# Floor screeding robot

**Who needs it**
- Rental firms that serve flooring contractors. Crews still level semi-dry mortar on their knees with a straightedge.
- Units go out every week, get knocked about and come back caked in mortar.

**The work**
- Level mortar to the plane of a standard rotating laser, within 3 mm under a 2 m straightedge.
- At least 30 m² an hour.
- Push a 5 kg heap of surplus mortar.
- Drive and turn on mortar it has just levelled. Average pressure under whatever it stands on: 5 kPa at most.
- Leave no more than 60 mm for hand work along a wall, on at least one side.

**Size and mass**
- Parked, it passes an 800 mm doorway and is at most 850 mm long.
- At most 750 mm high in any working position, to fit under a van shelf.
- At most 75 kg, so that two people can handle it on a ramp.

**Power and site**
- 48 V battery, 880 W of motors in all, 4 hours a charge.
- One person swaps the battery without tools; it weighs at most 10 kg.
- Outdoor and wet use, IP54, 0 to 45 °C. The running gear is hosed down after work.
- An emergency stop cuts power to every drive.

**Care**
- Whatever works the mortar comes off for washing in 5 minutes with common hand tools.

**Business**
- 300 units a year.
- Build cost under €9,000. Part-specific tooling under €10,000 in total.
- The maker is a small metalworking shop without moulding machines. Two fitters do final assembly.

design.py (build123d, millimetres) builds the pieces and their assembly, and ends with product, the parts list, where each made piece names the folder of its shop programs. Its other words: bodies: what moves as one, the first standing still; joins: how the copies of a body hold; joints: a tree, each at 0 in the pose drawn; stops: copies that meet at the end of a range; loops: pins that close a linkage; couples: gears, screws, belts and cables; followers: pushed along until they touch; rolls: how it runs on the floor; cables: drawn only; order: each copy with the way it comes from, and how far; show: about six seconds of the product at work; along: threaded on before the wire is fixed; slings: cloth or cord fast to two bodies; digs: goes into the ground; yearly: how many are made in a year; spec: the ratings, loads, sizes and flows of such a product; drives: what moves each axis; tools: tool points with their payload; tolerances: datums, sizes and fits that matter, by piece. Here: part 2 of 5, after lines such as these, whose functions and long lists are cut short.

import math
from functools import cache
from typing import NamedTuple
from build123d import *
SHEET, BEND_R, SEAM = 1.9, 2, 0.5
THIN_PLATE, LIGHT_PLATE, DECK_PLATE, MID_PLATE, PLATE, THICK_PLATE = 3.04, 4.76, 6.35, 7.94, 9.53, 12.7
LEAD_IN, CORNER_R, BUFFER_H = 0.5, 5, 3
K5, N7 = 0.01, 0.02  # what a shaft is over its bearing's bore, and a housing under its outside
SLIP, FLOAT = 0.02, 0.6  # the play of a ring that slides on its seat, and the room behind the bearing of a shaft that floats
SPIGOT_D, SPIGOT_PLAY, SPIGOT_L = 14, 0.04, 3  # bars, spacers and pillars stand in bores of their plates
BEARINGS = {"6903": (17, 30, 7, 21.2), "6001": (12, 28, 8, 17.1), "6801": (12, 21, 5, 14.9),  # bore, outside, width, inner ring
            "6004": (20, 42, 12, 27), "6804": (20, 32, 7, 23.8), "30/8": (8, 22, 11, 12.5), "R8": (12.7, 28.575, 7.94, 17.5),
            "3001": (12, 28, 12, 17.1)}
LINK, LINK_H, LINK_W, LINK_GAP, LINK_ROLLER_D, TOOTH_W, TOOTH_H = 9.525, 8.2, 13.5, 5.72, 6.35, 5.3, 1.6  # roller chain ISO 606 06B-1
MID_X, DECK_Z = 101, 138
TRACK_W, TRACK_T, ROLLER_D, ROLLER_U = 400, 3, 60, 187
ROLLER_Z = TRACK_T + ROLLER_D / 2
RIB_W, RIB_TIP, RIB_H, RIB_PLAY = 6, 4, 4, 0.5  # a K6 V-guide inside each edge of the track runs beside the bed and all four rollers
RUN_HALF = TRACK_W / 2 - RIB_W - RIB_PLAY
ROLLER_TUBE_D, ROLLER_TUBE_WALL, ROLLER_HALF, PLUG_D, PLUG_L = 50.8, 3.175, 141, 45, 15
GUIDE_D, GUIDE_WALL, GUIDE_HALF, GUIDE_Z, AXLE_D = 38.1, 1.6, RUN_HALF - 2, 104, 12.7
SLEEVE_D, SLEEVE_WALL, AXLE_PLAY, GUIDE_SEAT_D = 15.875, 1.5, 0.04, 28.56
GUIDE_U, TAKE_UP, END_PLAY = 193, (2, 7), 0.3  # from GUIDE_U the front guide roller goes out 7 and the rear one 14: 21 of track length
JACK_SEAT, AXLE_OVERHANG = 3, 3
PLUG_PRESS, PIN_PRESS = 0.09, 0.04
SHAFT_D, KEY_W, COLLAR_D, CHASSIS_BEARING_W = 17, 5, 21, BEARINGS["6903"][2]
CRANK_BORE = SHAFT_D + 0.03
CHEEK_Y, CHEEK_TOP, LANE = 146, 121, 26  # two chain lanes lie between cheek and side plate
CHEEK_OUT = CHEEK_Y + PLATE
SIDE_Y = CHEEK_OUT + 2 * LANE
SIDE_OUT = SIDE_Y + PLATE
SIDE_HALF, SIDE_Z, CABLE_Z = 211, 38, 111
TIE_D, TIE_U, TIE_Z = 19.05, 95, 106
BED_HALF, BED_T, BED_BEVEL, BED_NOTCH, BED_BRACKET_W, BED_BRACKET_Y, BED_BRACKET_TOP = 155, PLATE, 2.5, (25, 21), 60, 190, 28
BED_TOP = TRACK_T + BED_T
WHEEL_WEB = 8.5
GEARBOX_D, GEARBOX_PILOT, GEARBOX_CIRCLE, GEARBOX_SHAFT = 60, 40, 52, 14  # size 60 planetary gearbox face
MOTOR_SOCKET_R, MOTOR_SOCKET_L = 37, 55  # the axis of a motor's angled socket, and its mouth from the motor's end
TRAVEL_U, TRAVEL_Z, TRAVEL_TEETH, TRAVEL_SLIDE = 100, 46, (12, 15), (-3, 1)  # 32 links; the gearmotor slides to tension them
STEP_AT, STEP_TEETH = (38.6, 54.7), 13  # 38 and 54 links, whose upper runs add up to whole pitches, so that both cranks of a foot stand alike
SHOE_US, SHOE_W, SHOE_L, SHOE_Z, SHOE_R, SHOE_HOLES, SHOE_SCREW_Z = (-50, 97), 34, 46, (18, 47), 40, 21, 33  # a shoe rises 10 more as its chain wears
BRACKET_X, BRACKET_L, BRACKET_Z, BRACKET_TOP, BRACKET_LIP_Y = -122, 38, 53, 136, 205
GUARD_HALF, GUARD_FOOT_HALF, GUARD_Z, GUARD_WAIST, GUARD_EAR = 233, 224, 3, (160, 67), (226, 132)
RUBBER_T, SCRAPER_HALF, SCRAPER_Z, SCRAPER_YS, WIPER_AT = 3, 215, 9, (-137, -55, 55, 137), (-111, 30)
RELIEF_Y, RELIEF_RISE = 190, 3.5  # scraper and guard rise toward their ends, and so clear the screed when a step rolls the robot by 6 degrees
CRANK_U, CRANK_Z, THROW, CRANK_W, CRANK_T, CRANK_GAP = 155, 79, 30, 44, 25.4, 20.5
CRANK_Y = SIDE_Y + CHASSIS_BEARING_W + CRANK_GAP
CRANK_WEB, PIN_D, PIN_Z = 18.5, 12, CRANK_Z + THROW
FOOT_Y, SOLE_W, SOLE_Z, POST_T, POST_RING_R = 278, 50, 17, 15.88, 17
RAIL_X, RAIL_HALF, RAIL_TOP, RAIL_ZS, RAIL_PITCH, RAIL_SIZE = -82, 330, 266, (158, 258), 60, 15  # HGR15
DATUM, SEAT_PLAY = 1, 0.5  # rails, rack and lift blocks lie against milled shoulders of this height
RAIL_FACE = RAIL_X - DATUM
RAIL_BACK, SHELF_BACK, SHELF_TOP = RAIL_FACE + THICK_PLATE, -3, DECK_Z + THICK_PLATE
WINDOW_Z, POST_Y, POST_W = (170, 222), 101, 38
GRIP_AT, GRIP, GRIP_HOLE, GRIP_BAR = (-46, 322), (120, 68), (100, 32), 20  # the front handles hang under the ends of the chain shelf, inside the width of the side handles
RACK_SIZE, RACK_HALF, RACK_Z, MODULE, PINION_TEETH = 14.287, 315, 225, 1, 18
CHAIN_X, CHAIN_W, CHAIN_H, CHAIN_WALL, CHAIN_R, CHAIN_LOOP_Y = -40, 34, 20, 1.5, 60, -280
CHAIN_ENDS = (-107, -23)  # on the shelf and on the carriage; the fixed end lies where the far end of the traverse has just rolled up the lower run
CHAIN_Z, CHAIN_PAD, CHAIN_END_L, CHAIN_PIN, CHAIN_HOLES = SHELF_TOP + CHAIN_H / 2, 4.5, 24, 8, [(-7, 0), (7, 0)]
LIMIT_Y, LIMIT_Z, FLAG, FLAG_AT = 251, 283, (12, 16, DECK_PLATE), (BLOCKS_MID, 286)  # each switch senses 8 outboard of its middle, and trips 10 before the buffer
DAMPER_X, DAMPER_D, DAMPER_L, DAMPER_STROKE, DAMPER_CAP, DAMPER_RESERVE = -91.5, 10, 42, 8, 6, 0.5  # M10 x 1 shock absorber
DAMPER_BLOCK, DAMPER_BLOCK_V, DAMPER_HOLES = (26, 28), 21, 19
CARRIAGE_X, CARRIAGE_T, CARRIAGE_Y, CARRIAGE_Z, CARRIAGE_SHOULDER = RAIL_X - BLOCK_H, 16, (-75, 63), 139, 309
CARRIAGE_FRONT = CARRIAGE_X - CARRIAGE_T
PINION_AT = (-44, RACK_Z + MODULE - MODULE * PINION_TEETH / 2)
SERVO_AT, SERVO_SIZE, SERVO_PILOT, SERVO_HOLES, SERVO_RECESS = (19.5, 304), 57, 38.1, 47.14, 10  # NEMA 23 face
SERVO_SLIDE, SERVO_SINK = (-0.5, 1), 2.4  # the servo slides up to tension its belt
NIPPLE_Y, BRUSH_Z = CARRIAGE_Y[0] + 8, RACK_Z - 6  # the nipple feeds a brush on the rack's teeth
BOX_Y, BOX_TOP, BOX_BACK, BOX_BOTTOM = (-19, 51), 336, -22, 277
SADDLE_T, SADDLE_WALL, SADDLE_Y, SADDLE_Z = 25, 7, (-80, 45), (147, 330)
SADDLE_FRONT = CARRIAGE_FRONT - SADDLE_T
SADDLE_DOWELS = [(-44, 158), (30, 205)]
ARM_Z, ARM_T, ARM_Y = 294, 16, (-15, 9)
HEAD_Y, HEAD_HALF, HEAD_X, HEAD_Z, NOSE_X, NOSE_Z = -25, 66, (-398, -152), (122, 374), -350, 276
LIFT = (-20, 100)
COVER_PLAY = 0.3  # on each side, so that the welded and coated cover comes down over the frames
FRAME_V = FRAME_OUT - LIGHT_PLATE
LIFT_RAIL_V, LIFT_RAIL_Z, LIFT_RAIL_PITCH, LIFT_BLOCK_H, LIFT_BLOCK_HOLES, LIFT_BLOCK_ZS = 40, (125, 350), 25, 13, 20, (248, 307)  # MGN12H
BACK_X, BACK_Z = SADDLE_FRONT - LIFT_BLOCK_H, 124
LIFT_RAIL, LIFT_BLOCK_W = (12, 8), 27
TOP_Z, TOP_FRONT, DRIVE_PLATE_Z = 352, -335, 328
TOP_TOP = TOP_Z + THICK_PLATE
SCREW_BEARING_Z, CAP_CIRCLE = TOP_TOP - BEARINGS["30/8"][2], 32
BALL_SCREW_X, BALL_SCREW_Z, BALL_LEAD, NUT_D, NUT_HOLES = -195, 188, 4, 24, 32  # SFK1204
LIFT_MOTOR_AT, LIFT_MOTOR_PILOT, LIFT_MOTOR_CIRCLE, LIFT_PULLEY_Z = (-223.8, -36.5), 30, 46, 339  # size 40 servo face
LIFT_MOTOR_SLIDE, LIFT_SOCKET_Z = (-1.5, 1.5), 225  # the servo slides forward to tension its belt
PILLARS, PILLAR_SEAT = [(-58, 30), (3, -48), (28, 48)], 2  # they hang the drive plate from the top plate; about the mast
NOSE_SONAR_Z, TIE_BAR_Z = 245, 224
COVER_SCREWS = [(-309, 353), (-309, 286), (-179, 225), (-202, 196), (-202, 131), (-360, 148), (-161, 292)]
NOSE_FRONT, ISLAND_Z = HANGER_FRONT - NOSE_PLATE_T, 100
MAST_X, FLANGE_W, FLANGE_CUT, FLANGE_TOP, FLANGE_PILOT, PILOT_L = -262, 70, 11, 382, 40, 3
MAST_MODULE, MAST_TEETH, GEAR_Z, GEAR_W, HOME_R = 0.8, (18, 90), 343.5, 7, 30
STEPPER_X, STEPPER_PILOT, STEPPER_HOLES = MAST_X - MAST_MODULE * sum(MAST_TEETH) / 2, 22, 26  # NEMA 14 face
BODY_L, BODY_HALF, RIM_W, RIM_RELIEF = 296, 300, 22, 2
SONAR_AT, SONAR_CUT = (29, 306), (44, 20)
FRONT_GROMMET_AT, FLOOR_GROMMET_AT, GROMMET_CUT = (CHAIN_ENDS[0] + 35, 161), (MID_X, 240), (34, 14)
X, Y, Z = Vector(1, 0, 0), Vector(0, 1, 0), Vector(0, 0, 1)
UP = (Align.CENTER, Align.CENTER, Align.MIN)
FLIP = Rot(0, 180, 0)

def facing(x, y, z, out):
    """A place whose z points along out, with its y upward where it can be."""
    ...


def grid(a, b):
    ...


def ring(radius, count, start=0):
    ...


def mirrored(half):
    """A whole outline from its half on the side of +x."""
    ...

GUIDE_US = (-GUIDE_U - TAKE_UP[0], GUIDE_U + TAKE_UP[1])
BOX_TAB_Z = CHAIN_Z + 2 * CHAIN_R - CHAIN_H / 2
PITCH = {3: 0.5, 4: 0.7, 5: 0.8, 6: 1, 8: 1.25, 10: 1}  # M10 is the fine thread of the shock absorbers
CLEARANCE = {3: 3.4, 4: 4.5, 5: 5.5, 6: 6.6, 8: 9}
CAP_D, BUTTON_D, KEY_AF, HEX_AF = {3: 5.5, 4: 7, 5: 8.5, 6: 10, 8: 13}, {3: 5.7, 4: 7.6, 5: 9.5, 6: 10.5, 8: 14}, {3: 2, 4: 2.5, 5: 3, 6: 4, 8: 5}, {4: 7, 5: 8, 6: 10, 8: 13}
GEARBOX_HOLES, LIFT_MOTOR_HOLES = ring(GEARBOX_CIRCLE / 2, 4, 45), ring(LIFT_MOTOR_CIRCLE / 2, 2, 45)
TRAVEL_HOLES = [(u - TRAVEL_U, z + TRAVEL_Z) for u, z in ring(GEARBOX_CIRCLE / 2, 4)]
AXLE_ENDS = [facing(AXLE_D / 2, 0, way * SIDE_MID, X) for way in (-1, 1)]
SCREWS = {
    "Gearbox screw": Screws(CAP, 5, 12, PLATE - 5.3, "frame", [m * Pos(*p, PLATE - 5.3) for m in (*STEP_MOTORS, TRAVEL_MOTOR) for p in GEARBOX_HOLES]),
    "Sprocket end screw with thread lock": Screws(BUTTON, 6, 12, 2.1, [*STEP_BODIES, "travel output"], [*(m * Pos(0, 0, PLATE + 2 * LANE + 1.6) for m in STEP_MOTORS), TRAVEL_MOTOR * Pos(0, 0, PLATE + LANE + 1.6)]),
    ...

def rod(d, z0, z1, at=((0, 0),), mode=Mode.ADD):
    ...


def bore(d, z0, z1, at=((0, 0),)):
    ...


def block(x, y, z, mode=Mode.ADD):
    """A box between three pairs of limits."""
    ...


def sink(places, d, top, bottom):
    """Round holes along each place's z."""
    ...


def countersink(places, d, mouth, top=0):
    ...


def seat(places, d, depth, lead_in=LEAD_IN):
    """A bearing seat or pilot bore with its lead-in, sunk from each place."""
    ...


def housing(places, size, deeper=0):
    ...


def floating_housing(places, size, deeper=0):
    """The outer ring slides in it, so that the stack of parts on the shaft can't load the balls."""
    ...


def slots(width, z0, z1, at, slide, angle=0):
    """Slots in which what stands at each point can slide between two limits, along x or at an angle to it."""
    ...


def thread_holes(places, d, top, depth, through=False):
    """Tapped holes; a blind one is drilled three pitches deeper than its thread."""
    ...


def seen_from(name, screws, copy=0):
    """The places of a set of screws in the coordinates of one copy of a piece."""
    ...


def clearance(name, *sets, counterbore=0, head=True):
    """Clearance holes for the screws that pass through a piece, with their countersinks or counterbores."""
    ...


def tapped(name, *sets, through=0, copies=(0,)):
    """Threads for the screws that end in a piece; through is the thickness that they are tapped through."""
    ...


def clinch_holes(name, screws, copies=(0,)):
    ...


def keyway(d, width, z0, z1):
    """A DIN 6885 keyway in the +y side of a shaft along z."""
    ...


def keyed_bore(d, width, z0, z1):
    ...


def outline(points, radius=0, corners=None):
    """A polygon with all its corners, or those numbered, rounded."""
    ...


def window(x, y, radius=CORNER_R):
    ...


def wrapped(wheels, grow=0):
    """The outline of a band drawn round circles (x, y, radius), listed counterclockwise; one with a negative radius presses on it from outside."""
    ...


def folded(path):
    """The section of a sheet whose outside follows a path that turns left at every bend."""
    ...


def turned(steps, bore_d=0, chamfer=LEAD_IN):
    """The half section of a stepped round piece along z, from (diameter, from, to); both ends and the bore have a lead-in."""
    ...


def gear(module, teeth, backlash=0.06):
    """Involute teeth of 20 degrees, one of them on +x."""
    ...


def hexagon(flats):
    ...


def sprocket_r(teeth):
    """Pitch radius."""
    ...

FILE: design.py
def make_sprocket(teeth, bore_d, hub_d=28):
    """Its two hubs fill a lane from z = 0; the keyway lies under the middle of a tooth."""
    with BuildPart() as part:
        with BuildSketch(Plane.XY.offset(LANE / 2)):
            Circle(sprocket_r(teeth) + TOOTH_H)
            with PolarLocations(sprocket_r(teeth), teeth, 90 + 180 / teeth), Locations((LINK_ROLLER_D / 2, 0)):
                SlotCenterToCenter(LINK_ROLLER_D, LINK_ROLLER_D + 0.1, mode=Mode.SUBTRACT)
        extrude(amount=TOOTH_W / 2, both=True)
        rod(hub_d, 1, LANE - 1)
        rod(COLLAR_D + 0.5, 0, LANE)
        keyed_bore(bore_d, KEY_W, 0, LANE)
    return part.part


def make_chain(wheels):
    with BuildPart() as part:
        extrude(wrapped(wheels, LINK_H / 2), LINK_W / 2, both=True)
        extrude(wrapped(wheels, -LINK_H / 2), LINK_W / 2, both=True, mode=Mode.SUBTRACT)
        extrude(wrapped(wheels, TOOTH_H), LINK_GAP / 2, both=True, mode=Mode.SUBTRACT)
    return part.part


def make_travel_chain():
    return make_chain([(-TRAVEL_U, TRAVEL_Z, sprocket_r(TRAVEL_TEETH[0])), (-ROLLER_U, ROLLER_Z, sprocket_r(TRAVEL_TEETH[1]))])


def make_step_chain(k):
    """The long one or the short one; a shoe lifts its lower run."""
    left, right = sorted([(*STEP_AT, sprocket_r(STEP_TEETH)), ((-CRANK_U, CRANK_U)[k], CRANK_Z, sprocket_r(STEP_TEETH))])
    return make_chain([left, (SHOE_US[k], SHOE_Z[1] - SHOE_R, -SHOE_R - LINK_H / 2), right])


def make_gearmotor(gearbox_l, motor_l):
    """A size 60 planetary gearbox on a 57 mm brushless motor; its face is z = 0."""
    with BuildPart() as part:
        rod(GEARBOX_D, -gearbox_l, 0)
        rod(GEARBOX_PILOT, 0, 3)
        rod(SERVO_SIZE, 14 - gearbox_l - motor_l, -gearbox_l)
        rod(50, -gearbox_l - motor_l, 14 - gearbox_l - motor_l)
        mouth = MOTOR_SOCKET_L - gearbox_l - motor_l  # the angled socket with its plug
        block((-9, 9), (0, MOTOR_SOCKET_R + 8.5), (mouth - 38, mouth - 20))
        rod(16, mouth - 20, mouth, [(0, MOTOR_SOCKET_R)])
        bore(5, -10, 0, GEARBOX_HOLES)
        bore(20.1, -12, 3)
    return part.part


def make_gearmotor_output(collar, end, end_thread=True):
    with BuildPart() as part:
        rod(20, -12, collar)
        rod(GEARBOX_SHAFT, collar, end)
        block((-2.5, 2.5), (0, GEARBOX_SHAFT / 2 + 2), (collar + 2, end - 2))
        if end_thread:
            bore(6, end - 14, end)
    return part.part


def make_motor(size, length, pilot, holes, thread, socket, flange=0):
    """A servo or stepper case with its face on z = 0; socket is the mouth of its M12 plug. With a flange, the case behind it is round."""
    with BuildPart() as part:
        extrude(window((-size / 2, size / 2), (-size / 2, size / 2), 4.5), -(flange or length))
        if flange:
            rod(size - 1, -length, -flange)
        rod(pilot, 0, 2)
        with Locations(socket * FLIP):
            Cylinder(6, 20, align=UP)
        bore(thread, -(flange or 8), 0, holes)
        bore(10.1, -15, 2)
    return part.part


def make_rotor(d, end):
    with BuildPart() as part:
        rod(10, -15, 2)
        rod(d, 2, end)
        block((-d / 2, d / 2), (d / 2 - 0.5, d), (4, end), Mode.SUBTRACT)
    return part.part


def rail_section(width, height, grow=0):
    """A profile rail on y = 0, with a ball track in each flank."""
    w, h = width / 2 + grow, height + grow
    return Plane.YZ * outline(mirrored([(w, -grow), (w, 0.45 * height), (w - 1.2, 0.58 * height), (w - 1.2, 0.7 * height), (w, 0.83 * height), (w, h)]))


def make_rail(width, height, length, holes, d, seat_z):
    with BuildPart() as part:
        extrude(rail_section(width, height), length / 2, both=True)
        lead_in = [(length / 2 - 3, -width / 2), (length / 2, 0.8 - width / 2), (length / 2, width / 2 - 0.8), (length / 2 - 3, width / 2)]
        extrude(outline(mirrored(lead_in)), height, mode=Mode.INTERSECT)
        bore(CLEARANCE[d], 0, seat_z, [(x, 0) for x in holes])
        bore(CAP_D[d] + 0.5, seat_z, height, [(x, 0) for x in holes])
    return part.part


def make_rail_block(rail, size, clear, holes, d, depth, nipple=False):
    """A guide block with its end caps and wipers; z = 0 is the seat of its rail."""
    length, width, height = size
    with BuildPart() as part:
        block((-0.34 * length, 0.34 * length), (-width / 2, width / 2), (clear, height))
        block((-length / 2, length / 2), (0.4 - width / 2, width / 2 - 0.4), (clear, height - 1))
        if nipple:
            with Locations(facing(length / 2, 0, height - 8, X)):
                Cylinder(2.5, 5.3, align=UP)
        extrude(rail_section(*rail, 0.04), length, both=True, mode=Mode.SUBTRACT)
        bore(d, height - depth, height, grid(holes, holes))
    return part.part


# ================================================================ chassis
def cable_notch():
    """Takes a split grommet from above."""
    return window((-GROMMET_CUT[0] / 2, GROMMET_CUT[0] / 2), (CABLE_Z - GROMMET_CUT[1] / 2, DECK_Z + 2 * CORNER_R))


def side_plate_features(name, rear):
    """What both side plates have; rear is the way along x to the robot's rear."""
    extrude(outline(mirrored([(SIDE_HALF - 30, SIDE_Z), (SIDE_HALF, BRACKET_Z), (SIDE_HALF, DECK_Z)])), PLATE)
    slots(AXLE_D + 0.3, 0, PLATE, [(way * (GUIDE_U + 15), GUIDE_Z) for way in (-1, 1)], (-15, 15))  # for the guide rollers' axles
    cranks = [(way * CRANK_U, CRANK_Z) for way in (-1, 1)]
    bore(25.5, 0, PLATE, cranks)
    floating_housing([Pos(*p) * FLIP for p in cranks], "6903")
    seat([Pos(*STEP_AT) * FLIP], 22, 6.5)  # room for the step motor's end screw
    seat([Pos(way * TIE_U, TIE_Z) * FLIP for way in (-1, 1)], SPIGOT_D, SPIGOT_L + 0.3)
    clearance(name, "Tie screw")
    tapped(name, "Deck screw", "Shelf screw")
    tapped(name, "Bracket bolt", through=PLATE)
    sink([facing(rear * (GUIDE_U - AXLE_D / 2), GUIDE_Z, PLATE / 2, rear * X)], 6.2, 2, -JACK_SEAT)  # the tip of the axle screw stands in it


def make_side_plate():
    with BuildPart() as part:
        side_plate_features("Side plate", 1)
    return part.part


def make_far_side_plate():
    """The motors' cables cross it, and a key reaches the travel gearmotor's screws through it"""
    with BuildPart() as part:
        side_plate_features("Far side plate", -1)
        extrude(cable_notch(), PLATE, mode=Mode.SUBTRACT)
        bore(9, 0, PLATE, [(u + sum(TRAVEL_SLIDE) / 2, z) for u, z in TRAVEL_HOLES[:3]])
    return part.part


def make_notch_grommet():
    """Grips the three motor cables where they cross a plate; about their row"""
    (width, height), lip = GROMMET_CUT, 1.5
    with BuildPart() as part:
        for z, length, grow in ((-lip, lip, lip), (0, PLATE, 0), (PLATE, lip, lip)):
            extrude(Plane.XY.offset(z) * window((-width / 2 - grow, width / 2 + grow), (-height / 2 - grow, height / 2)), length)
        bore(7, -lip, PLATE + lip, [(9 * k, 0) for k in (-1, 0, 1)])
    return part.part


def make_cheek_plate():
    """Carries the rollers, the gearmotors and the inner ends of the crank shafts"""
    with BuildPart() as part:
        corners = [(ROLLER_U, ROLLER_Z, ROLLER_Z - BED_TOP), (148, CHEEK_TOP - 8, 8)]
        extrude(wrapped([*corners, *((-u, z, r) for u, z, r in corners[::-1])]), PLATE)
        extrude(cable_notch(), PLATE, mode=Mode.SUBTRACT)
        shafts = [(way * u, z) for way in (-1, 1) for u, z in ((CRANK_U, CRANK_Z), (ROLLER_U, ROLLER_Z))]
        bore(25.5, 0, PLATE, shafts)
        housing([Pos(*p, PLATE) for p in shafts], "6903")
        bore(GEARBOX_PILOT + 0.05, 0, PLATE, [STEP_AT])
        slots(GEARBOX_PILOT + 0.2, 0, PLATE, [(-TRAVEL_U, TRAVEL_Z)], TRAVEL_SLIDE)
        grip = SCREWS["Gearbox screw"].grip
        for d, z0, z1 in ((CLEARANCE[5], 0, grip), (CAP_D[5] + 1, grip, PLATE)):
            bore(d, z0, z1, [(STEP_AT[0] + u, STEP_AT[1] + z) for u, z in GEARBOX_HOLES])
            slots(d, z0, z1, TRAVEL_HOLES, TRAVEL_SLIDE)
        seat([Pos(way * TIE_U, TIE_Z, PLATE) for way in (-1, 1)], SPIGOT_D, PLATE)
        tapped("Cheek plate", "Bed bracket screw", "Shoe screw", through=PLATE)
        tapped("Cheek plate", "Bed screw")
    return part.part


def spigoted(z0, z1, bore_d=0):
    """The half section of a frame bar between two plates, with a spigot into each."""
    return turned([(SPIGOT_D - SPIGOT_PLAY, z0 - SPIGOT_L, z0), (TIE_D, z0, z1), (SPIGOT_D - SPIGOT_PLAY, z1, z1 + SPIGOT_L)], bore_d)


def make_cross_bar():
    with BuildPart() as part:
        revolve(spigoted(-CHEEK_Y, CHEEK_Y), Axis.Z)
        thread_holes([Pos(0, 0, CHEEK_Y + SPIGOT_L), Pos(0, 0, -CHEEK_Y - SPIGOT_L) * FLIP], 8, 0, 25)
    return part.part


def make_spacer(bore_d, d, length):
    with BuildPart() as part:
        revolve(turned([(d, 0, length)], bore_d, 0.3), Axis.Z)
    return part.part


def make_frame_spacer():
    with BuildPart() as part:
        revolve(spigoted(0, 2 * LANE, CLEARANCE[8]), Axis.Z)
    return part.part


def make_chain_shoe():
    """Its jack bolt lifts it against a step chain, and two screws under the side plate's edge lock it; z = 0 lies on the cheek"""
    with BuildPart() as part:
        with BuildSketch():
            with Locations((0, SHOE_Z[1] - SHOE_R)):
                Circle(SHOE_R)
            add(window((-SHOE_W / 2, SHOE_W / 2), (SHOE_Z[0], SHOE_Z[1] + 1), 0), mode=Mode.INTERSECT)
        extrude(amount=SHOE_L)
        for u in (-SHOE_HOLES / 2, SHOE_HOLES / 2):
            block((u - CLEARANCE[5] / 2, u + CLEARANCE[5] / 2), (SHOE_Z[0], SHOE_SCREW_Z + 3.5), (0, SHOE_L), Mode.SUBTRACT)
        tapped("Chain shoe", "Shoe jack bolt with thread lock")
    return part.part


def make_shaft_spacer():
    return make_spacer(SHAFT_D + 0.2, COLLAR_D + 0.5, LANE)


def make_crank_spacer():
    return make_spacer(SHAFT_D + 0.2, COLLAR_D + 0.5, CRANK_GAP)


def make_slider_bed():
    """Spreads the weight over the track's lower run, which is led under it by a bevel at each end."""
    with BuildPart() as part:
        extrude(window((-BED_HALF, BED_HALF), (-RUN_HALF, RUN_HALF), 10), BED_T)
        extrude(window((BED_HALF - BED_NOTCH[0], BED_HALF + 10), (lane(0.5, -BED_NOTCH[1] / 2), lane(0.5, BED_NOTCH[1] / 2))), BED_T, mode=Mode.SUBTRACT)  # the travel chain passes 4 clear
        for way in (-1, 1):
            extrude(Plane.XZ * outline([(way * (BED_HALF - BED_BEVEL), 0), (way * BED_HALF, 0), (way * BED_HALF, BED_BEVEL)]), TRACK_W, both=True, mode=Mode.SUBTRACT)
        clearance("Slider bed", "Bed screw")
        countersink(seen_from("Slider bed", "Bed screw"), CLEARANCE[5], 13.2, 1)  # the heads lie 1 under the sliding face
    return part.part


def make_bed_bracket():
    """Holds down the bed where it overhangs the cheek."""
    depth = BED_BRACKET_Y - CHEEK_OUT
    with BuildPart() as part:
        extrude(window((-BED_BRACKET_W / 2, BED_BRACKET_W / 2), (0, BED_BRACKET_TOP - BED_TOP), 0), depth)
        extrude(Plane.XY.offset(depth) * window((-14, 14), (4, 12), 3.5), -3, mode=Mode.SUBTRACT)
        clearance("Bed bracket", "Bed bracket screw", counterbore=depth)
        tapped("Bed bracket", "Bed screw", through=BED_BRACKET_TOP - BED_TOP)
    return part.part


def make_roller_tube():
    with BuildPart() as part:
        rod(ROLLER_TUBE_D, -ROLLER_HALF, ROLLER_HALF)
        bore(ROLLER_TUBE_D - 2 * ROLLER_TUBE_WALL, -ROLLER_HALF, ROLLER_HALF)
        seat([Pos(0, 0, ROLLER_HALF), Pos(0, 0, -ROLLER_HALF) * FLIP], PLUG_D, PLUG_L + 1)
    return part.part


def make_roller_lagging():
    with BuildPart() as part:
        rod(ROLLER_D, -ROLLER_HALF, ROLLER_HALF)
        bore(ROLLER_TUBE_D + 0.1, -ROLLER_HALF, ROLLER_HALF)
    return part.part


def make_roller_stub():
    """z = 0 is the end of the roller's tube. Outside the tube, only the bearing's seat is tight."""
    shoulder, end = CHEEK_OUT - CHASSIS_BEARING_W - ROLLER_HALF, CHEEK_OUT + LANE + WHEEL_WEB - 0.5 - ROLLER_HALF
    with BuildPart() as part:
        revolve(turned([(PLUG_D + PLUG_PRESS, -PLUG_L, 0), (49, 0, 2), (COLLAR_D, 2, shoulder), (SHAFT_D + K5, shoulder, shoulder + CHASSIS_BEARING_W),
                        (SHAFT_D - SLIP, shoulder + CHASSIS_BEARING_W + 1, end)]), Axis.Z)
        keyway(SHAFT_D, KEY_W, CHEEK_OUT + 3 - ROLLER_HALF, CHEEK_OUT + LANE - 3 - ROLLER_HALF)
        thread_holes([Pos(0, 0, end)], 8, 0, 16)
    return part.part


def make_edge_wheel():
    """Carries the track outside the chain's lane; its face leads the V-guide."""
    width = RUN_HALF - CHEEK_OUT - LANE
    with BuildPart() as part:
        revolve(turned([(ROLLER_D, 0, width)], SHAFT_D + 0.05), Axis.Z)
        bore(48, WHEEL_WEB, width)
    return part.part


def make_guide_tube():
    with BuildPart() as part:
        rod(GUIDE_D, -GUIDE_HALF, GUIDE_HALF)
        bore(GUIDE_D - 2 * GUIDE_WALL, -GUIDE_HALF, GUIDE_HALF)
    return part.part


def make_guide_cap():
    """A bearing cup, bonded into the end of the guide tube at z = 0."""
    with BuildPart() as part:
        revolve(turned([(GUIDE_D - 2 * GUIDE_WALL - 0.2, -12, 0), (GUIDE_D - 0.5, 0, 2)], 24), Axis.Z)
        seat([Pos(0, 0, 2)], GUIDE_SEAT_D, BEARINGS["R8"][2])
    return part.part


def make_guide_collar():
    return make_spacer(AXLE_D + 0.2, 17, SIDE_Y - GUIDE_HALF - 2 - END_PLAY)


def make_guide_sleeve():
    """Lies on the axle between the inner rings of a guide roller's bearings."""
    half = GUIDE_HALF + 2 - BEARINGS["R8"][2] - END_PLAY
    with BuildPart() as part:
        rod(SLEEVE_D, -half, half)
        bore(SLEEVE_D - 2 * SLEEVE_WALL, -half, half)
    return part.part


def make_front_axle():
    """The take-up screws draw it forward to tension the track."""
    with BuildPart() as part:
        rod(AXLE_D - AXLE_PLAY, -SIDE_OUT, SIDE_OUT)
        thread_holes(AXLE_ENDS, 5, 0, AXLE_D, through=True)
    return part.part


def make_rear_axle():
    """Its two screws push it off the ends of its slots; they tension the track from behind, with nothing taken off."""
    with BuildPart() as part:
        rod(AXLE_D - AXLE_PLAY, -SIDE_OUT - AXLE_OVERHANG, SIDE_OUT + AXLE_OVERHANG)
        thread_holes(AXLE_ENDS, 6, 0, AXLE_D, through=True)
    return part.part


def make_near_bracket():
    """The corner bracket that carries the guard and the take-up screw; z = 0 lies on the side plate."""
    with BuildPart() as part:
        block((0, BRACKET_L), (BRACKET_Z, BRACKET_TOP), (0, THICK_PLATE))
        block((0, MID_X - SIDE_HALF - BRACKET_X), (BRACKET_Z, GUIDE_Z + 9), (BRACKET_LIP_Y - SIDE_OUT, 0))
        block((BRACKET_L - 11, BRACKET_L), (BRACKET_Z, BRACKET_TOP), (THICK_PLATE - 7, THICK_PLATE), Mode.SUBTRACT)
        clearance("Near bracket", "Bracket bolt")
        clearance("Near bracket", "Take-up screw with thread lock", counterbore=6)
        tapped("Near bracket", "Guard screw")
    return part.part


def make_far_bracket():
    with BuildPart() as part:
        mirror(make_near_bracket(), Plane.YZ)
    return part.part


def make_front_guard():
    """z = 0 is its front face; two tabs at its ends carry the side wipers."""
    tab, bend = (18, BRACKET_Z - 3), BEND_R + SHEET
    inner = GUARD_FOOT_HALF - bend
    with BuildPart() as part:
        half = [(RELIEF_Y, GUARD_Z), (inner - 10, GUARD_Z + RELIEF_RISE), (inner - 3, tab[0] - 4), (inner - 3, tab[0]), (inner, tab[0]), (inner, tab[1]), (inner - 3, tab[1]), (inner - 3, BRACKET_Z),
                (GUARD_HALF, BRACKET_Z), (GUARD_HALF, BRACKET_TOP), (GUARD_EAR[0], BRACKET_TOP), GUARD_EAR, GUARD_WAIST]
        extrude(outline(mirrored(half)), SHEET)
        extrude(Plane.XZ.offset(-tab[1]) * folded([(-GUARD_FOOT_HALF, 20), (-GUARD_FOOT_HALF, 0), (GUARD_FOOT_HALF, 0), (GUARD_FOOT_HALF, 20)]), tab[1] - tab[0], dir=-Y)
        clearance("Front guard", "Guard screw", "Scraper screw", "Wiper bolt")
        bore(4.5, 0, SHEET, [(0, 35)])
    return part.part


def make_scraper():
    with BuildPart() as part:
        extrude(outline(mirrored([(RELIEF_Y, 1), (SCRAPER_HALF, 1 + RELIEF_RISE), (SCRAPER_HALF, 17)]), 2), RUBBER_T)
        clearance("Scraper", "Scraper screw")
    return part.part


def make_scraper_bar():
    with BuildPart() as part:
        extrude(window((-SCRAPER_HALF, SCRAPER_HALF), (SCRAPER_Z - 4.5, SCRAPER_Z + 4.5), 0), LIGHT_PLATE)
        tapped("Scraper bar", "Scraper screw", through=LIGHT_PLATE)
    return part.part


def make_side_wiper():
    with BuildPart() as part:
        extrude(window((-7, 7), (GUARD_Z + RELIEF_RISE - WIPER_AT[1], 12), 2), RUBBER_T)
        bore(CLEARANCE[5], 0, RUBBER_T)
    return part.part


def make_track():
    lower, upper = ROLLER_D / 2, GUIDE_D / 2
    wheels = [(ROLLER_U, ROLLER_Z, lower), (GUIDE_US[1], GUIDE_Z, upper), (GUIDE_US[0], GUIDE_Z, upper), (-ROLLER_U, ROLLER_Z, lower)]
    edge, flank = TRACK_W / 2, (RIB_W - RIB_TIP) / 2
    half = [(edge, 0), (edge, TRACK_T), (edge - flank, TRACK_T + RIB_H), (edge - flank - RIB_TIP, TRACK_T + RIB_H), (edge - RIB_W, TRACK_T)]
    with BuildPart() as part:
        sweep(Plane.ZY * outline(mirrored(half)), wrapped(wheels).wire())
    return part.part


def make_deck():
    with BuildPart() as part:
        extrude(window((2 - BODY_L / 2, BODY_L / 2 - 2), (-285, 285), 10), DECK_PLATE)
        for y in ((-185, -60), (20, 185)):
            extrude(window((-100, 100), y, 15), DECK_PLATE, mode=Mode.SUBTRACT)
        extrude(Pos(FLOOR_GROMMET_AT[0] - BODY_L / 2, FLOOR_GROMMET_AT[1]) * window((-24, 24), (-14, 14)), DECK_PLATE, mode=Mode.SUBTRACT)
        clearance("Deck", "Deck screw")
        tapped("Deck", "Panel screw", "Handle block screw", through=DECK_PLATE)
    return part.part


# ================================================================ stepping feet
def make_crank_shaft():
    """z = 0 bears on the cheek's bearing. Only that seat is tight. It has a keyway for a sprocket in either lane."""
    start = CHEEK_OUT - CHASSIS_BEARING_W
    end = CRANK_Y + CRANK_WEB - 0.5 - start
    with BuildPart() as part:
        revolve(turned([(COLLAR_D, -3, 0), (SHAFT_D + K5, 0, CHASSIS_BEARING_W), (SHAFT_D - SLIP, CHASSIS_BEARING_W + 1, end)]), Axis.Z)
        for k in (0, 1):
            keyway(SHAFT_D, KEY_W, lane(k, 3) - start, lane(k + 1, -3) - start)
        keyway(SHAFT_D, KEY_W, CRANK_Y + 0.5 - start, CRANK_Y + 16.5 - start)
        thread_holes([Pos(0, 0, end)], 8, 0, 16)
    return part.part


def make_crank_arm():
    with BuildPart() as part:
        extrude(wrapped([(0, 0, CRANK_W / 2), (0, THROW, CRANK_W / 2)]), CRANK_T)
        keyed_bore(CRANK_BORE, KEY_W, 0, CRANK_T)
        bore(26, CRANK_WEB, CRANK_T)
        seat([Pos(0, THROW, CRANK_T)], PIN_D, CRANK_T)
    return part.part


def make_crank_pin():
    """z = 0 is the crank arm's outer face."""
    collar, end = FOOT_Y - BEARINGS["3001"][2] - CRANK_Y - CRANK_T, FOOT_Y - 0.5 - CRANK_Y - CRANK_T
    with BuildPart() as part:
        revolve(turned([(PIN_D + PIN_PRESS, -24, 0), (16.5, 0, collar), (PIN_D + K5, collar, end)]), Axis.Z)
        thread_holes([Pos(0, 0, end)], 5, 0, 10)
    return part.part


def make_foot_post():
    """About the crank pin; its double-row bearing takes the moment of the sole, which lies inboard."""
    bottom = SOLE_Z + PLATE - PIN_Z
    with BuildPart() as part:
        with BuildSketch():
            Circle(CRANK_W / 2)
            Rectangle(CRANK_W, -bottom, align=(Align.CENTER, Align.MAX))
        extrude(amount=POST_T)
        bore(23, 0, POST_T)
        seat([Pos(0, 0, POST_T)], BEARINGS["3001"][1] - N7, BEARINGS["3001"][2], 0.3)
        bore(4.5, 0, POST_T, [(0, bottom + 25)])
        tapped("Foot post", "Post ring screw")
        tapped("Foot post", "Sole screw")
    return part.part


def make_post_ring():
    """Keeps the bearing in its post."""
    with BuildPart() as part:
        extrude(wrapped([(*p, 3.8) for p in ring(POST_RING_R, 6, 30)]), SHEET)
        bore(24, 0, SHEET)
        clearance("Post ring", "Post ring screw")
    return part.part


def make_foot_sole():
    half = CRANK_U + CRANK_W / 2
    with BuildPart() as part:
        extrude(outline([(-half, 0), (half, 0), (half, SOLE_W), (-half, SOLE_W)], 3, (2, 3)), PLATE)
        clearance("Foot sole", "Sole screw")
    return part.part


# ================================================================ rail frame
def make_rail_plate():
    with BuildPart() as part:
        extrude(window((-RAIL_HALF, RAIL_HALF), (DECK_Z, RAIL_TOP), 0), THICK_PLATE)
        inner, outer = POST_Y - POST_W / 2, POST_Y + POST_W / 2
        for y in ((POST_W - RAIL_HALF, -outer), (-inner, inner), (outer, RAIL_HALF - POST_W)):
            extrude(window(y, WINDOW_Z, 3), THICK_PLATE, mode=Mode.SUBTRACT)
        lower, upper = (z - RAIL_SIZE / 2 for z in RAIL_ZS)  # the rails stand on their shoulders, and the pinion pushes the rack up against its own
        for z in ((lower, lower + RAIL_SIZE + SEAT_PLAY), (upper, RAIL_TOP), (RACK_Z - SEAT_PLAY, RACK_Z + RACK_SIZE)):
            block((-RAIL_HALF, RAIL_HALF), z, (0, DATUM), Mode.SUBTRACT)
        sink([facing(way * RAIL_HALF, z, 4, way * X) for way in (-1, 1) for z in (190, 213)], 2.5, 0, -3)  # tooling holes
        tapped("Rail plate", "Rail screw", "Rack screw", "Stop screw", through=THICK_PLATE)
        clearance("Rail plate", "Rail plate screw", "Gusset screw")
        tapped("Rail plate", "End plate screw")
    return part.part


def make_chain_shelf():
    with BuildPart() as part:
        extrude(window((0, SHELF_BACK - RAIL_BACK), (-RAIL_HALF, RAIL_HALF), 0), THICK_PLATE)
        clearance("Chain shelf", "Shelf screw", "Front handle screw", "Gusset screw", "Chain foot screw")
        countersink(seen_from("Chain shelf", "Chain foot screw"), CLEARANCE[4], 10.96, 1)  # sunk 1 deeper, for a full thread in the end link
        tapped("Chain shelf", "Rail plate screw")
    return part.part


def make_front_handle():
    """A plate with a hand hole; the hand lifts straight up against the chain shelf. y = 0 is its top edge"""
    (length, height), (width, room) = GRIP, GRIP_HOLE
    with BuildPart() as part:
        extrude(window((-length / 2, length / 2), (-height, 0), 10), PLATE)
        extrude(window((-width / 2, width / 2), (-GRIP_BAR - room, -GRIP_BAR), 12), PLATE, mode=Mode.SUBTRACT)
        chamfer([edge for face in part.faces().filter_by(Axis.Z) for edge in face.edges() if abs(edge.center().X) < width / 2 + 1 and 1 - height < edge.center().Y < -1], 2)
        tapped("Front handle", "Front handle screw")
    return part.part


def make_gusset():
    """Props the rail plate and arches over the cables' way into the chain"""
    near, far, back = CHAIN_X - CHAIN_W / 2 - 3 - RAIL_BACK, CHAIN_X + CHAIN_W / 2 + 3 - RAIL_BACK, SHELF_BACK - RAIL_BACK
    with BuildPart() as part:
        extrude(outline([(0, 0), (near, 0), (near, CHAIN_H + 4), (far, CHAIN_H + 4), (far, 0), (back, 0), (back, 32), (12, 98), (0, 98)], 3, (2, 3, 6, 7)), PLATE)
        tapped("Gusset", "Gusset screw")
    return part.part


def make_rail_end_plate():
    with BuildPart() as part:
        front, back, top = -14, SHELF_BACK - RAIL_X, SHELF_TOP - DECK_Z
        extrude(outline([(front, 0), (back, 0), (back, top), (24, top), (24, 20), (15, 26), (front, 26)], 3, (0, 6)), THIN_PLATE)
        clearance("Rail end plate", "End plate screw")
    return part.part


def make_rack():
    """Along x, its seat on z = 0 and its tips on y = 0; a gap lies over the pinion."""
    pitch, slope, depth = math.pi * MODULE, math.tan(math.radians(20)), 2.25 * MODULE
    wide, narrow = pitch / 4 + MODULE * slope + 0.02, pitch / 4 - 1.25 * MODULE * slope + 0.02
    gaps = [x for k in range(-120, 120) if abs(x := -PINION_AT[0] + k * pitch) < RACK_HALF - 2]
    with BuildPart() as part:
        teeth = [p for x in gaps for p in ((x - wide, 0), (x - narrow, depth), (x + narrow, depth), (x + wide, 0))]
        extrude(outline([(-RACK_HALF, 0), *teeth, (RACK_HALF, 0), (RACK_HALF, RACK_SIZE), (-RACK_HALF, RACK_SIZE)]), RACK_SIZE)
        clearance("Rack", "Rack screw", counterbore=5)
    return part.part


def make_drag_chain():
    """An energy chain about its loop's centre; x is the robot's y. Its lids open for cables with plugs."""
    def run(r):
        bend = [(-r * math.sin(t) / math.cos(math.pi / 14), r * math.cos(t) / math.cos(math.pi / 14)) for t in (math.pi * (k + 0.5) / 7 for k in range(7))]
        return [(CHAIN_ENDS[1] - CHAIN_END_L - CHAIN_LOOP_Y, r), *bend, (CHAIN_ENDS[0] - CHAIN_END_L - CHAIN_LOOP_Y, -r)]
    outer, inner = CHAIN_R + CHAIN_H / 2, CHAIN_R - CHAIN_H / 2
    with BuildPart() as part:
        extrude(outline([*run(outer), *run(inner)[::-1]]), CHAIN_W / 2, both=True)
        extrude(outline([*run(outer - CHAIN_WALL), *run(inner + CHAIN_WALL)[::-1]]), CHAIN_W / 2 - CHAIN_WALL, both=True, mode=Mode.SUBTRACT)
        joints = [Pos(x, y) * Rot(0, 0, math.degrees(math.atan2(y, x))) for x, y in run(outer)[1:-1]]
        with Locations(*joints):
            Box(1.8, 2.5, CHAIN_W, mode=Mode.SUBTRACT)
        with Locations(*((x, y) for end, y in (run(outer)[0], run(outer)[-1]) for x in range(15, end - CHAIN_PIN, 30))):
            Box(0.8, 1.6, CHAIN_W, mode=Mode.SUBTRACT)
        bore(7.1, -CHAIN_W / 2, CHAIN_W / 2, [(x - CHAIN_PIN, y) for x, y in (run(CHAIN_R)[0], run(CHAIN_R)[-1])])
    return part.part


def make_chain_end():
    """The end link, about the middle of its seat."""
    with BuildPart() as part:
        block((-CHAIN_W / 2, CHAIN_W / 2), (-CHAIN_END_L / 2, CHAIN_END_L / 2), (0, CHAIN_H))
        block((CHAIN_WALL - CHAIN_W / 2, CHAIN_W / 2 - CHAIN_WALL), (-CHAIN_END_L / 2, CHAIN_END_L / 2), (CHAIN_PAD, CHAIN_H - CHAIN_WALL), Mode.SUBTRACT)
        bore(4, 0, CHAIN_PAD, CHAIN_HOLES)
        for way in (-1, 1):  # tongues with the pins that the first link snaps over
            inside = CHAIN_W / 2 - CHAIN_WALL - 0.1
            block((way * inside, way * (inside - 1.2)), (-CHAIN_END_L / 2, -CHAIN_END_L / 2 - 14), (CHAIN_PAD, CHAIN_H - CHAIN_PAD))
            block((way * CHAIN_W / 2, way * (inside - 1.2)), (-CHAIN_END_L / 2, 2 - CHAIN_END_L / 2), (CHAIN_PAD, CHAIN_H - CHAIN_PAD))
            with Locations(facing(way * inside, -CHAIN_END_L / 2 - CHAIN_PIN, CHAIN_H / 2, way * X)):
                Cone(3.5, 3, 0.8, align=UP)
    return part.part


def make_limit_switch():
    with BuildPart() as part:
        extrude(window((-46, 46), (-15, 15), 1), 12)
        tapped("Traverse limit switch", "Limit switch screw", through=8)
    return part.part

# ================================================================ carriage
def make_carriage_plate():
    (near, far), top, recess = CARRIAGE_Y, BOX_TOP - SHEET, CARRIAGE_T - SERVO_RECESS
    left, right = BOX_Y[0] + SHEET + 0.2, BOX_Y[1] - SHEET - 0.2
    with BuildPart() as part:
        extrude(outline([(near, CARRIAGE_Z), (far, CARRIAGE_Z), (far, BOX_BOTTOM - 1), (right, BOX_BOTTOM - 1), (right, top - 2), (right - 2, top), (left + 2, top), (left, top - 2), (left, 326),
                         (left + 8, 326), (left + 8, 297), (left - 2, 297), (left - 2, CARRIAGE_SHOULDER), (near, CARRIAGE_SHOULDER)], 3.5, (3, 9, 10, 11)), CARRIAGE_T)
        extrude(Plane.XY.offset(recess) * window((left - 2, far + 10), (SERVO_AT[1] - SERVO_SIZE / 2 - 0.5, top + 10)), SERVO_RECESS, mode=Mode.SUBTRACT)
        slots(SERVO_PILOT + 0.2, 0, recess, [SERVO_AT], SERVO_SLIDE, 90)
        for width, depth in ((CLEARANCE[4], recess), (BUTTON_D[4] + 0.4, SERVO_SINK)):
            slots(width, 0, depth, [(SERVO_AT[0] + u, SERVO_AT[1] + v) for u, v in grid(SERVO_HOLES, SERVO_HOLES)], SERVO_SLIDE, 90)
        bore(22, 0, CARRIAGE_T, [PINION_AT])
        housing([Pos(*PINION_AT) * FLIP], "6001")
        bore(3.98, 0, CARRIAGE_T, SADDLE_DOWELS)
        clearance("Carriage plate", "Block screw", "Absorber block screw", counterbore=5)
        tapped("Carriage plate", "Saddle screw", "Box side screw", through=CARRIAGE_T)
        tapped("Carriage plate", "Box top screw")
        nipple = [facing(NIPPLE_Y, CARRIAGE_SHOULDER, CARRIAGE_T / 2, Y)]  # the core hole of the nipple's thread goes on down to the brush
        thread_holes(nipple, 8, 0, 8, through=True)
        sink(nipple, 8 - PITCH[8], -8, BRUSH_Z - 5 - CARRIAGE_SHOULDER)
        thread_holes([Pos(NIPPLE_Y, BRUSH_Z, CARRIAGE_T)], 6, 0, CARRIAGE_T / 2, through=True)
    return part.part


def make_grease_nipple():
    with BuildPart() as part:
        rod(8, -5, 0)
        extrude(hexagon(9), 3)
        revolve(turned([(4.5, 3, 5), (6.5, 5, 9)], chamfer=0.8), Axis.Z)
        bore(2, -5, 9)
    return part.part


def make_rack_brush():
    """z = 0 lies on the carriage's back; grease runs through the stem into the bristles, which wipe the rack's teeth"""
    end = RAIL_FACE - 2 - CARRIAGE_X
    with BuildPart() as part:
        rod(6, -4.5, 0)
        extrude(hexagon(9), 4)
        rod(7, 4, end)
        block((-4, 4), (0, RACK_Z - BRUSH_Z - 0.2), (end - 11, end))
        bore(2, -4.5, end - 5)
        sink([facing(0, 0, end - 6, Y)], 1.5, RACK_Z - BRUSH_Z, 0)
    return part.part


def make_absorber_block():
    """Stands on the carriage's back at x = 0"""
    with BuildPart() as part:
        extrude(window((0, DAMPER_BLOCK[0]), (-DAMPER_BLOCK[1] / 2, DAMPER_BLOCK[1] / 2), 0), THICK_PLATE)
        bore(DAMPER_D, 0, THICK_PLATE, [(DAMPER_X - CARRIAGE_X, 0)])
        tapped("Absorber block", "Absorber block screw")
    return part.part


def make_shock_absorber():
    """Takes the 2.4 J of a carriage that coasts into its stop at full speed; z = 0 is its nose."""
    with BuildPart() as part:
        rod(DAMPER_D, -DAMPER_L, 0)
        bore(3.06, -20 - DAMPER_STROKE, 0)
    return part.part


def make_absorber_rod():
    with BuildPart() as part:
        rod(3, -20, DAMPER_STROKE)
        rod(8, DAMPER_STROKE, DAMPER_STROKE + DAMPER_CAP)
    return part.part


def make_pinion():
    """Cut on its shaft; z = 0 is the free end of the teeth."""
    start, width = RAIL_FACE - 1, RACK_SIZE - DATUM - 1
    shoulder, end = start - CARRIAGE_FRONT - BEARINGS["6001"][2], start - SADDLE_FRONT - SADDLE_WALL + BEARINGS["6801"][2]
    with BuildPart() as part:
        extrude(Rot(0, 0, 90) * gear(MODULE, PINION_TEETH), width)
        revolve(turned([(15, width - 1, shoulder), (12 + K5, shoulder, end)]), Axis.Z)
        keyway(12, 4, start - CARRIAGE_FRONT + 2, start - CARRIAGE_FRONT + 14)
    return part.part


def make_saddle():
    """Covers the traverse belt and carries the lift blocks; z = 0 is its front face."""
    (near, far), (bottom, top) = SADDLE_Y, SADDLE_Z
    notch = (HEAD_Y + ARM_Y[0] - 5, HEAD_Y + 25)
    with BuildPart() as part:
        extrude(outline([(near, bottom), (far, bottom), (far, top), (notch[1], top), (notch[1], ARM_Z), (notch[0], ARM_Z), (notch[0], top), (near, top)], 4, (0, 1, 2, 4, 5, 7)), SADDLE_T)
        room = Plane.XY.offset(SADDLE_WALL)
        extrude(room * wrapped([(*PINION_AT, 35), (*SERVO_AT, 13)]), SADDLE_T, mode=Mode.SUBTRACT)
        extrude(room * window((near - 10, PINION_AT[0]), (186, 268)), SADDLE_T, mode=Mode.SUBTRACT)
        extrude(room * window((near - 10, notch[0] + 10), (ARM_Z + 9, top + 10)), SADDLE_T, mode=Mode.SUBTRACT)
        extrude(room * window((notch[1] - 10, 33), (ARM_Z - 2, top + 10)), SADDLE_T, mode=Mode.SUBTRACT)
        extrude(room * window((-4, 31), (231, 265), 4), SADDLE_T, mode=Mode.SUBTRACT)
        block((HEAD_Y - LIFT_RAIL_V + LIFT_BLOCK_W / 2, notch[0]), (LIFT_BLOCK_ZS[0] - 16, top), (-DATUM, 0))  # the near blocks lie against it, and the far ones are set to them with a gauge
        floating_housing([Pos(*PINION_AT, SADDLE_WALL)], "6801")
        bore(17.5, 0, SADDLE_WALL, [PINION_AT])
        bore(4.03, 0, SADDLE_T, SADDLE_DOWELS)
        clearance("Saddle", "Lift block screw", counterbore=SADDLE_T)
        clearance("Saddle", "Saddle screw", counterbore=7)
        tapped("Saddle", "Arm screw")
    return part.part


def make_nut_arm():
    """Reaches through the head's back to hold the ball nut; about the ball screw"""
    root, neck = CARRIAGE_FRONT - 1 - BALL_SCREW_X, NUT_HOLES / 2 + 4
    with BuildPart() as part:
        extrude(outline([(-neck - 1, ARM_Y[0]), (root, ARM_Y[0]), (root, ARM_Y[1]), (neck, ARM_Y[1]), (neck - 8, -ARM_Y[0]), (-neck - 1, -ARM_Y[0])], 5, (0, 3, 4, 5)), ARM_T)
        seat([Pos(0, 0, ARM_T)], NUT_D + 0.1, ARM_T)
        clearance("Nut arm", "Arm screw")
        tapped("Nut arm", "Ball nut screw", through=ARM_T)
    return part.part


def make_carriage_box():
    """Covers the traverse servo and takes the chain's end; about the top of its near wall at the carriage's back."""
    bend, width, length = BEND_R + SHEET, BOX_Y[1] - BOX_Y[0], BOX_BACK - CARRIAGE_X
    low, tab, chain = BOX_BOTTOM - BOX_TOP, BOX_TAB_Z - SHEET - BOX_TOP, CHAIN_X - CARRIAGE_X
    shoulder = CARRIAGE_SHOULDER + 1 - BOX_TOP
    with BuildPart() as part:
        extrude(Plane.YZ.offset(-CARRIAGE_T) * folded([(width, shoulder), (width, 0), (0, 0), (0, shoulder)]), CARRIAGE_T + length - bend - 1, dir=X)
        for y in (0, width - SHEET):
            block((bend, length), (y, y + SHEET), (low, -bend - 1))
        extrude(Plane.XZ.offset(-bend - 1) * folded([(length, low), (length, 0), (0, 0)]), width - 2 * bend - 2, dir=Y)
        block((length - SHEET, length), (SHEET + SEAM, width - SHEET - SEAM), (low, -bend - 1))
        extrude(Plane.XY.offset(low + 2) * folded([(10, SHEET), (0, SHEET), (0, -21)]), shoulder - low - 5, dir=Z)
        extrude(Plane.YZ.offset(chain - CHAIN_W) * folded([(-25, tab), (SHEET, tab), (SHEET, low + 1)]), length - chain + CHAIN_W, dir=X)
        extrude(Plane.XZ * window((chain - CHAIN_W / 2 - 4, chain + CHAIN_W / 2 - CHAIN_WALL), (low - 1, tab + CHAIN_H + 8), 2), SHEET, both=True, mode=Mode.SUBTRACT)
        clearance("Carriage box", "Box top screw", "Box side screw", "Chain head screw")
    return part.part


def make_switch_flag():
    """A steel target that passes the traverse limit switches at 3.6."""
    with BuildPart() as part:
        extrude(window((-FLAG[0] / 2, FLAG[0] / 2), (-FLAG[1] / 2, FLAG[1] / 2), 2), FLAG[2])
    return part.part


# ================================================================ head
def make_head_back():
    """The slot lets the nut arm and the cables pass; its ends carry the lift's buffers."""
    low, high = ARM_Z - LIFT[1] - BUFFER_H, ARM_Z + ARM_T - LIFT[0] + BUFFER_H
    with BuildPart() as part:
        extrude(window((-FRAME_V, FRAME_V), (BACK_Z, TOP_Z), 0), PLATE)
        extrude(outline([(-19, low), (26, low), (26, high + 11), (13, high + 11), (13, high), (-19, high)], 3), PLATE, mode=Mode.SUBTRACT)
        for way in (-1, 1):  # the rails lie against the outer shoulders
            block((way * (LIFT_RAIL_V - LIFT_RAIL[0] / 2 - SEAT_PLAY), way * (LIFT_RAIL_V + LIFT_RAIL[0] / 2)), (BACK_Z, TOP_Z), (PLATE - DATUM, PLATE), Mode.SUBTRACT)
        tapped("Head back", "Lift rail screw", "Lift limit screw", "Hanger screw", through=PLATE)
        tapped("Head back", "Top plate screw", "Head frame screw")
    return part.part


def make_head_top():
    """About the mast."""
    with BuildPart() as part:
        extrude(window((TOP_FRONT - MAST_X, BACK_X + 2 - MAST_X), (-FRAME_V, FRAME_V), 0), THICK_PLATE)
        seat([Pos(0, 0, THICK_PLATE)], FLANGE_PILOT + 0.05, THICK_PLATE)
        screw = (BALL_SCREW_X - MAST_X, 0)
        bore(18, 0, THICK_PLATE, [screw])
        housing([Pos(*screw, THICK_PLATE)], "30/8")
        seat([Pos(*p) * FLIP for p in PILLARS], SPIGOT_D, PILLAR_SEAT)
        sink(seen_from("Head top", "Lift motor screw"), 6.5, TOP_TOP - DRIVE_PLATE_Z, 0)  # a key reaches them when the belt is tensioned
        clearance("Head top", "Top plate screw", "Flange screw")
        tapped("Head top", "Pillar screw", through=THICK_PLATE)
        tapped("Head top", "Head frame screw", "Bearing cap screw")
    return part.part


def make_bearing_cap():
    """Holds the ball screw's bearing in the top plate, and so carries the head"""
    with BuildPart() as part:
        rod(CAP_CIRCLE + 11, 0, THIN_PLATE)
        bore(18, 0, THIN_PLATE)
        clearance("Bearing cap", "Bearing cap screw")
    return part.part


def make_drive_plate():
    """Carries the lift servo, the receiver's stepper, its slip ring and its home sensor; about the mast"""
    front, back, motor = TOP_FRONT - MAST_X, BALL_SCREW_X - 26 - MAST_X, (LIFT_MOTOR_AT[0] - MAST_X, LIFT_MOTOR_AT[1])
    half = FRAME_V - 0.5
    with BuildPart() as part:
        extrude(outline([(front, -half), (motor[0] + 23, -half), (motor[0] + 23, -16), (back, -16), (back, half), (front, half)], 3, (2, 3)), MID_PLATE)
        slots(LIFT_MOTOR_PILOT + 0.2, 0, MID_PLATE, [motor], LIFT_MOTOR_SLIDE)
        slots(CLEARANCE[4], 0, MID_PLATE, [(motor[0] + u, motor[1] + v) for u, v in LIFT_MOTOR_HOLES], LIFT_MOTOR_SLIDE)
        seat([Pos(*p, MID_PLATE) for p in PILLARS], SPIGOT_D, PILLAR_SEAT)
        bore(STEPPER_PILOT + 0.05, 0, MID_PLATE, [(STEPPER_X - MAST_X, 0)])
        bore(12.5, 0, MID_PLATE)
        bore(8.4, 0, MID_PLATE, [(0, HOME_R)])
        clearance("Drive plate", "Pillar screw", "Stepper screw")
        tapped("Drive plate", "Slip ring screw", through=MID_PLATE)
    return part.part


def make_drive_pillar():
    return make_spacer(CLEARANCE[5], SPIGOT_D - SPIGOT_PLAY, TOP_Z - DRIVE_PLATE_Z - MID_PLATE + 2 * PILLAR_SEAT)


def make_near_head_frame():
    front, back, bottom = HEAD_X[0] + SHEET + 0.5, HEAD_X[1] - SHEET - 1, HEAD_Z[0] + SHEET
    with BuildPart() as part:
        extrude(outline([(front, bottom), (back, bottom), (back, TOP_TOP), (NOSE_X - 1.5, TOP_TOP), (front, NOSE_Z - 1)]), LIGHT_PLATE)
        for x, z in (((-295, -214), (142, 316)), ((-378, -312), (164, 268))):
            extrude(window(x, z, 10), LIGHT_PLATE, mode=Mode.SUBTRACT)
        clearance("Near head frame", "Head frame screw", "Splash plate screw")
        tapped("Near head frame", "Cover screw", through=COVER_PLAY + LIGHT_PLATE)
    return part.part


def make_far_head_frame():
    with BuildPart() as part:
        mirror(make_near_head_frame(), Plane.YZ)
    return part.part


def make_head_tie_bar():
    with BuildPart() as part:
        Box(THICK_PLATE, 2 * FRAME_V, THICK_PLATE)
        tapped("Head tie bar", "Head frame screw")
        tapped("Head tie bar", "Cover screw", through=THICK_PLATE)
    return part.part


def make_splash_plate():
    """Closes the head over the auger; its flanges lie between the side frames."""
    with BuildPart() as part:
        extrude(Plane.YZ * folded([(-FRAME_V, 19), (-FRAME_V, 0), (FRAME_V, 0), (FRAME_V, 19)]), NOSE_FRONT - HEAD_X[0] - SHEET - 1.5, dir=X)
        clinch_holes("Splash plate", "Splash plate screw")
    return part.part


COVER_PROFILE = [(HEAD_X[1], HEAD_Z[1] - 16), (HEAD_X[1], HEAD_Z[1]), (NOSE_X, HEAD_Z[1]), (HEAD_X[0], NOSE_Z), (HEAD_X[0], HEAD_Z[0])]


def flange_outline(grow=0, radius=0):
    half, cut = FLANGE_W / 2 + grow, FLANGE_CUT + 0.6 * grow
    return outline(mirrored([(half - cut, -half), (half, cut - half), (half, half - cut), (half - cut, half)]), radius)


def make_head_cover():
    """Nose, slope and top in one strip; the two sides are welded to it."""
    with BuildPart() as part:
        extrude(Plane.XZ * folded(COVER_PROFILE), HEAD_HALF - SHEET, both=True)
        extrude(Pos(MAST_X, 0, HEAD_Z[1]) * flange_outline(0.5), -SHEET, mode=Mode.SUBTRACT)
        with BuildSketch(Plane((HEAD_X[0], 0, NOSE_SONAR_Z), Y, X)):
            SlotOverall(*SONAR_CUT)
        extrude(amount=SHEET, mode=Mode.SUBTRACT)
        bore(3.2, HEAD_Z[1] - SHEET, HEAD_Z[1], [(-164, 0)])  # it hangs by this hole to be coated
        clearance("Head cover", "Cover screw")
    return part.part


def make_head_cover_side():
    with BuildPart() as part:
        extrude(outline([*COVER_PROFILE[1:], (HEAD_X[1], HEAD_Z[0])], BEND_R + SHEET, (0, 1, 2, 4)), SHEET)
        bore(CLEARANCE[4], 0, SHEET, COVER_SCREWS)
    return part.part


def make_sonar():
    """Its bezel lies on z = 0, outside the wall."""
    with BuildPart() as part:
        with BuildSketch():
            SlotOverall(SONAR_CUT[0] + 6, SONAR_CUT[1] + 6)
        extrude(amount=3)
        with BuildSketch():
            SlotOverall(SONAR_CUT[0] - 0.4, SONAR_CUT[1] - 0.4)
        extrude(amount=-16)
        eyes = [(-12, 0), (12, 0)]
        bore(20, 2, 3, eyes)
        rod(17, 2, 2.8, eyes)
    return part.part


def make_lift_limit_switch():
    """Senses the nut arm from the side at 3.5, with the end that points away from mid-stroke; it trips 1 before the buffer."""
    with BuildPart() as part:
        extrude(window((-5, 5), (-13, 13), 1), 8)
        bore(CLEARANCE[3], 0, 8)
    return part.part
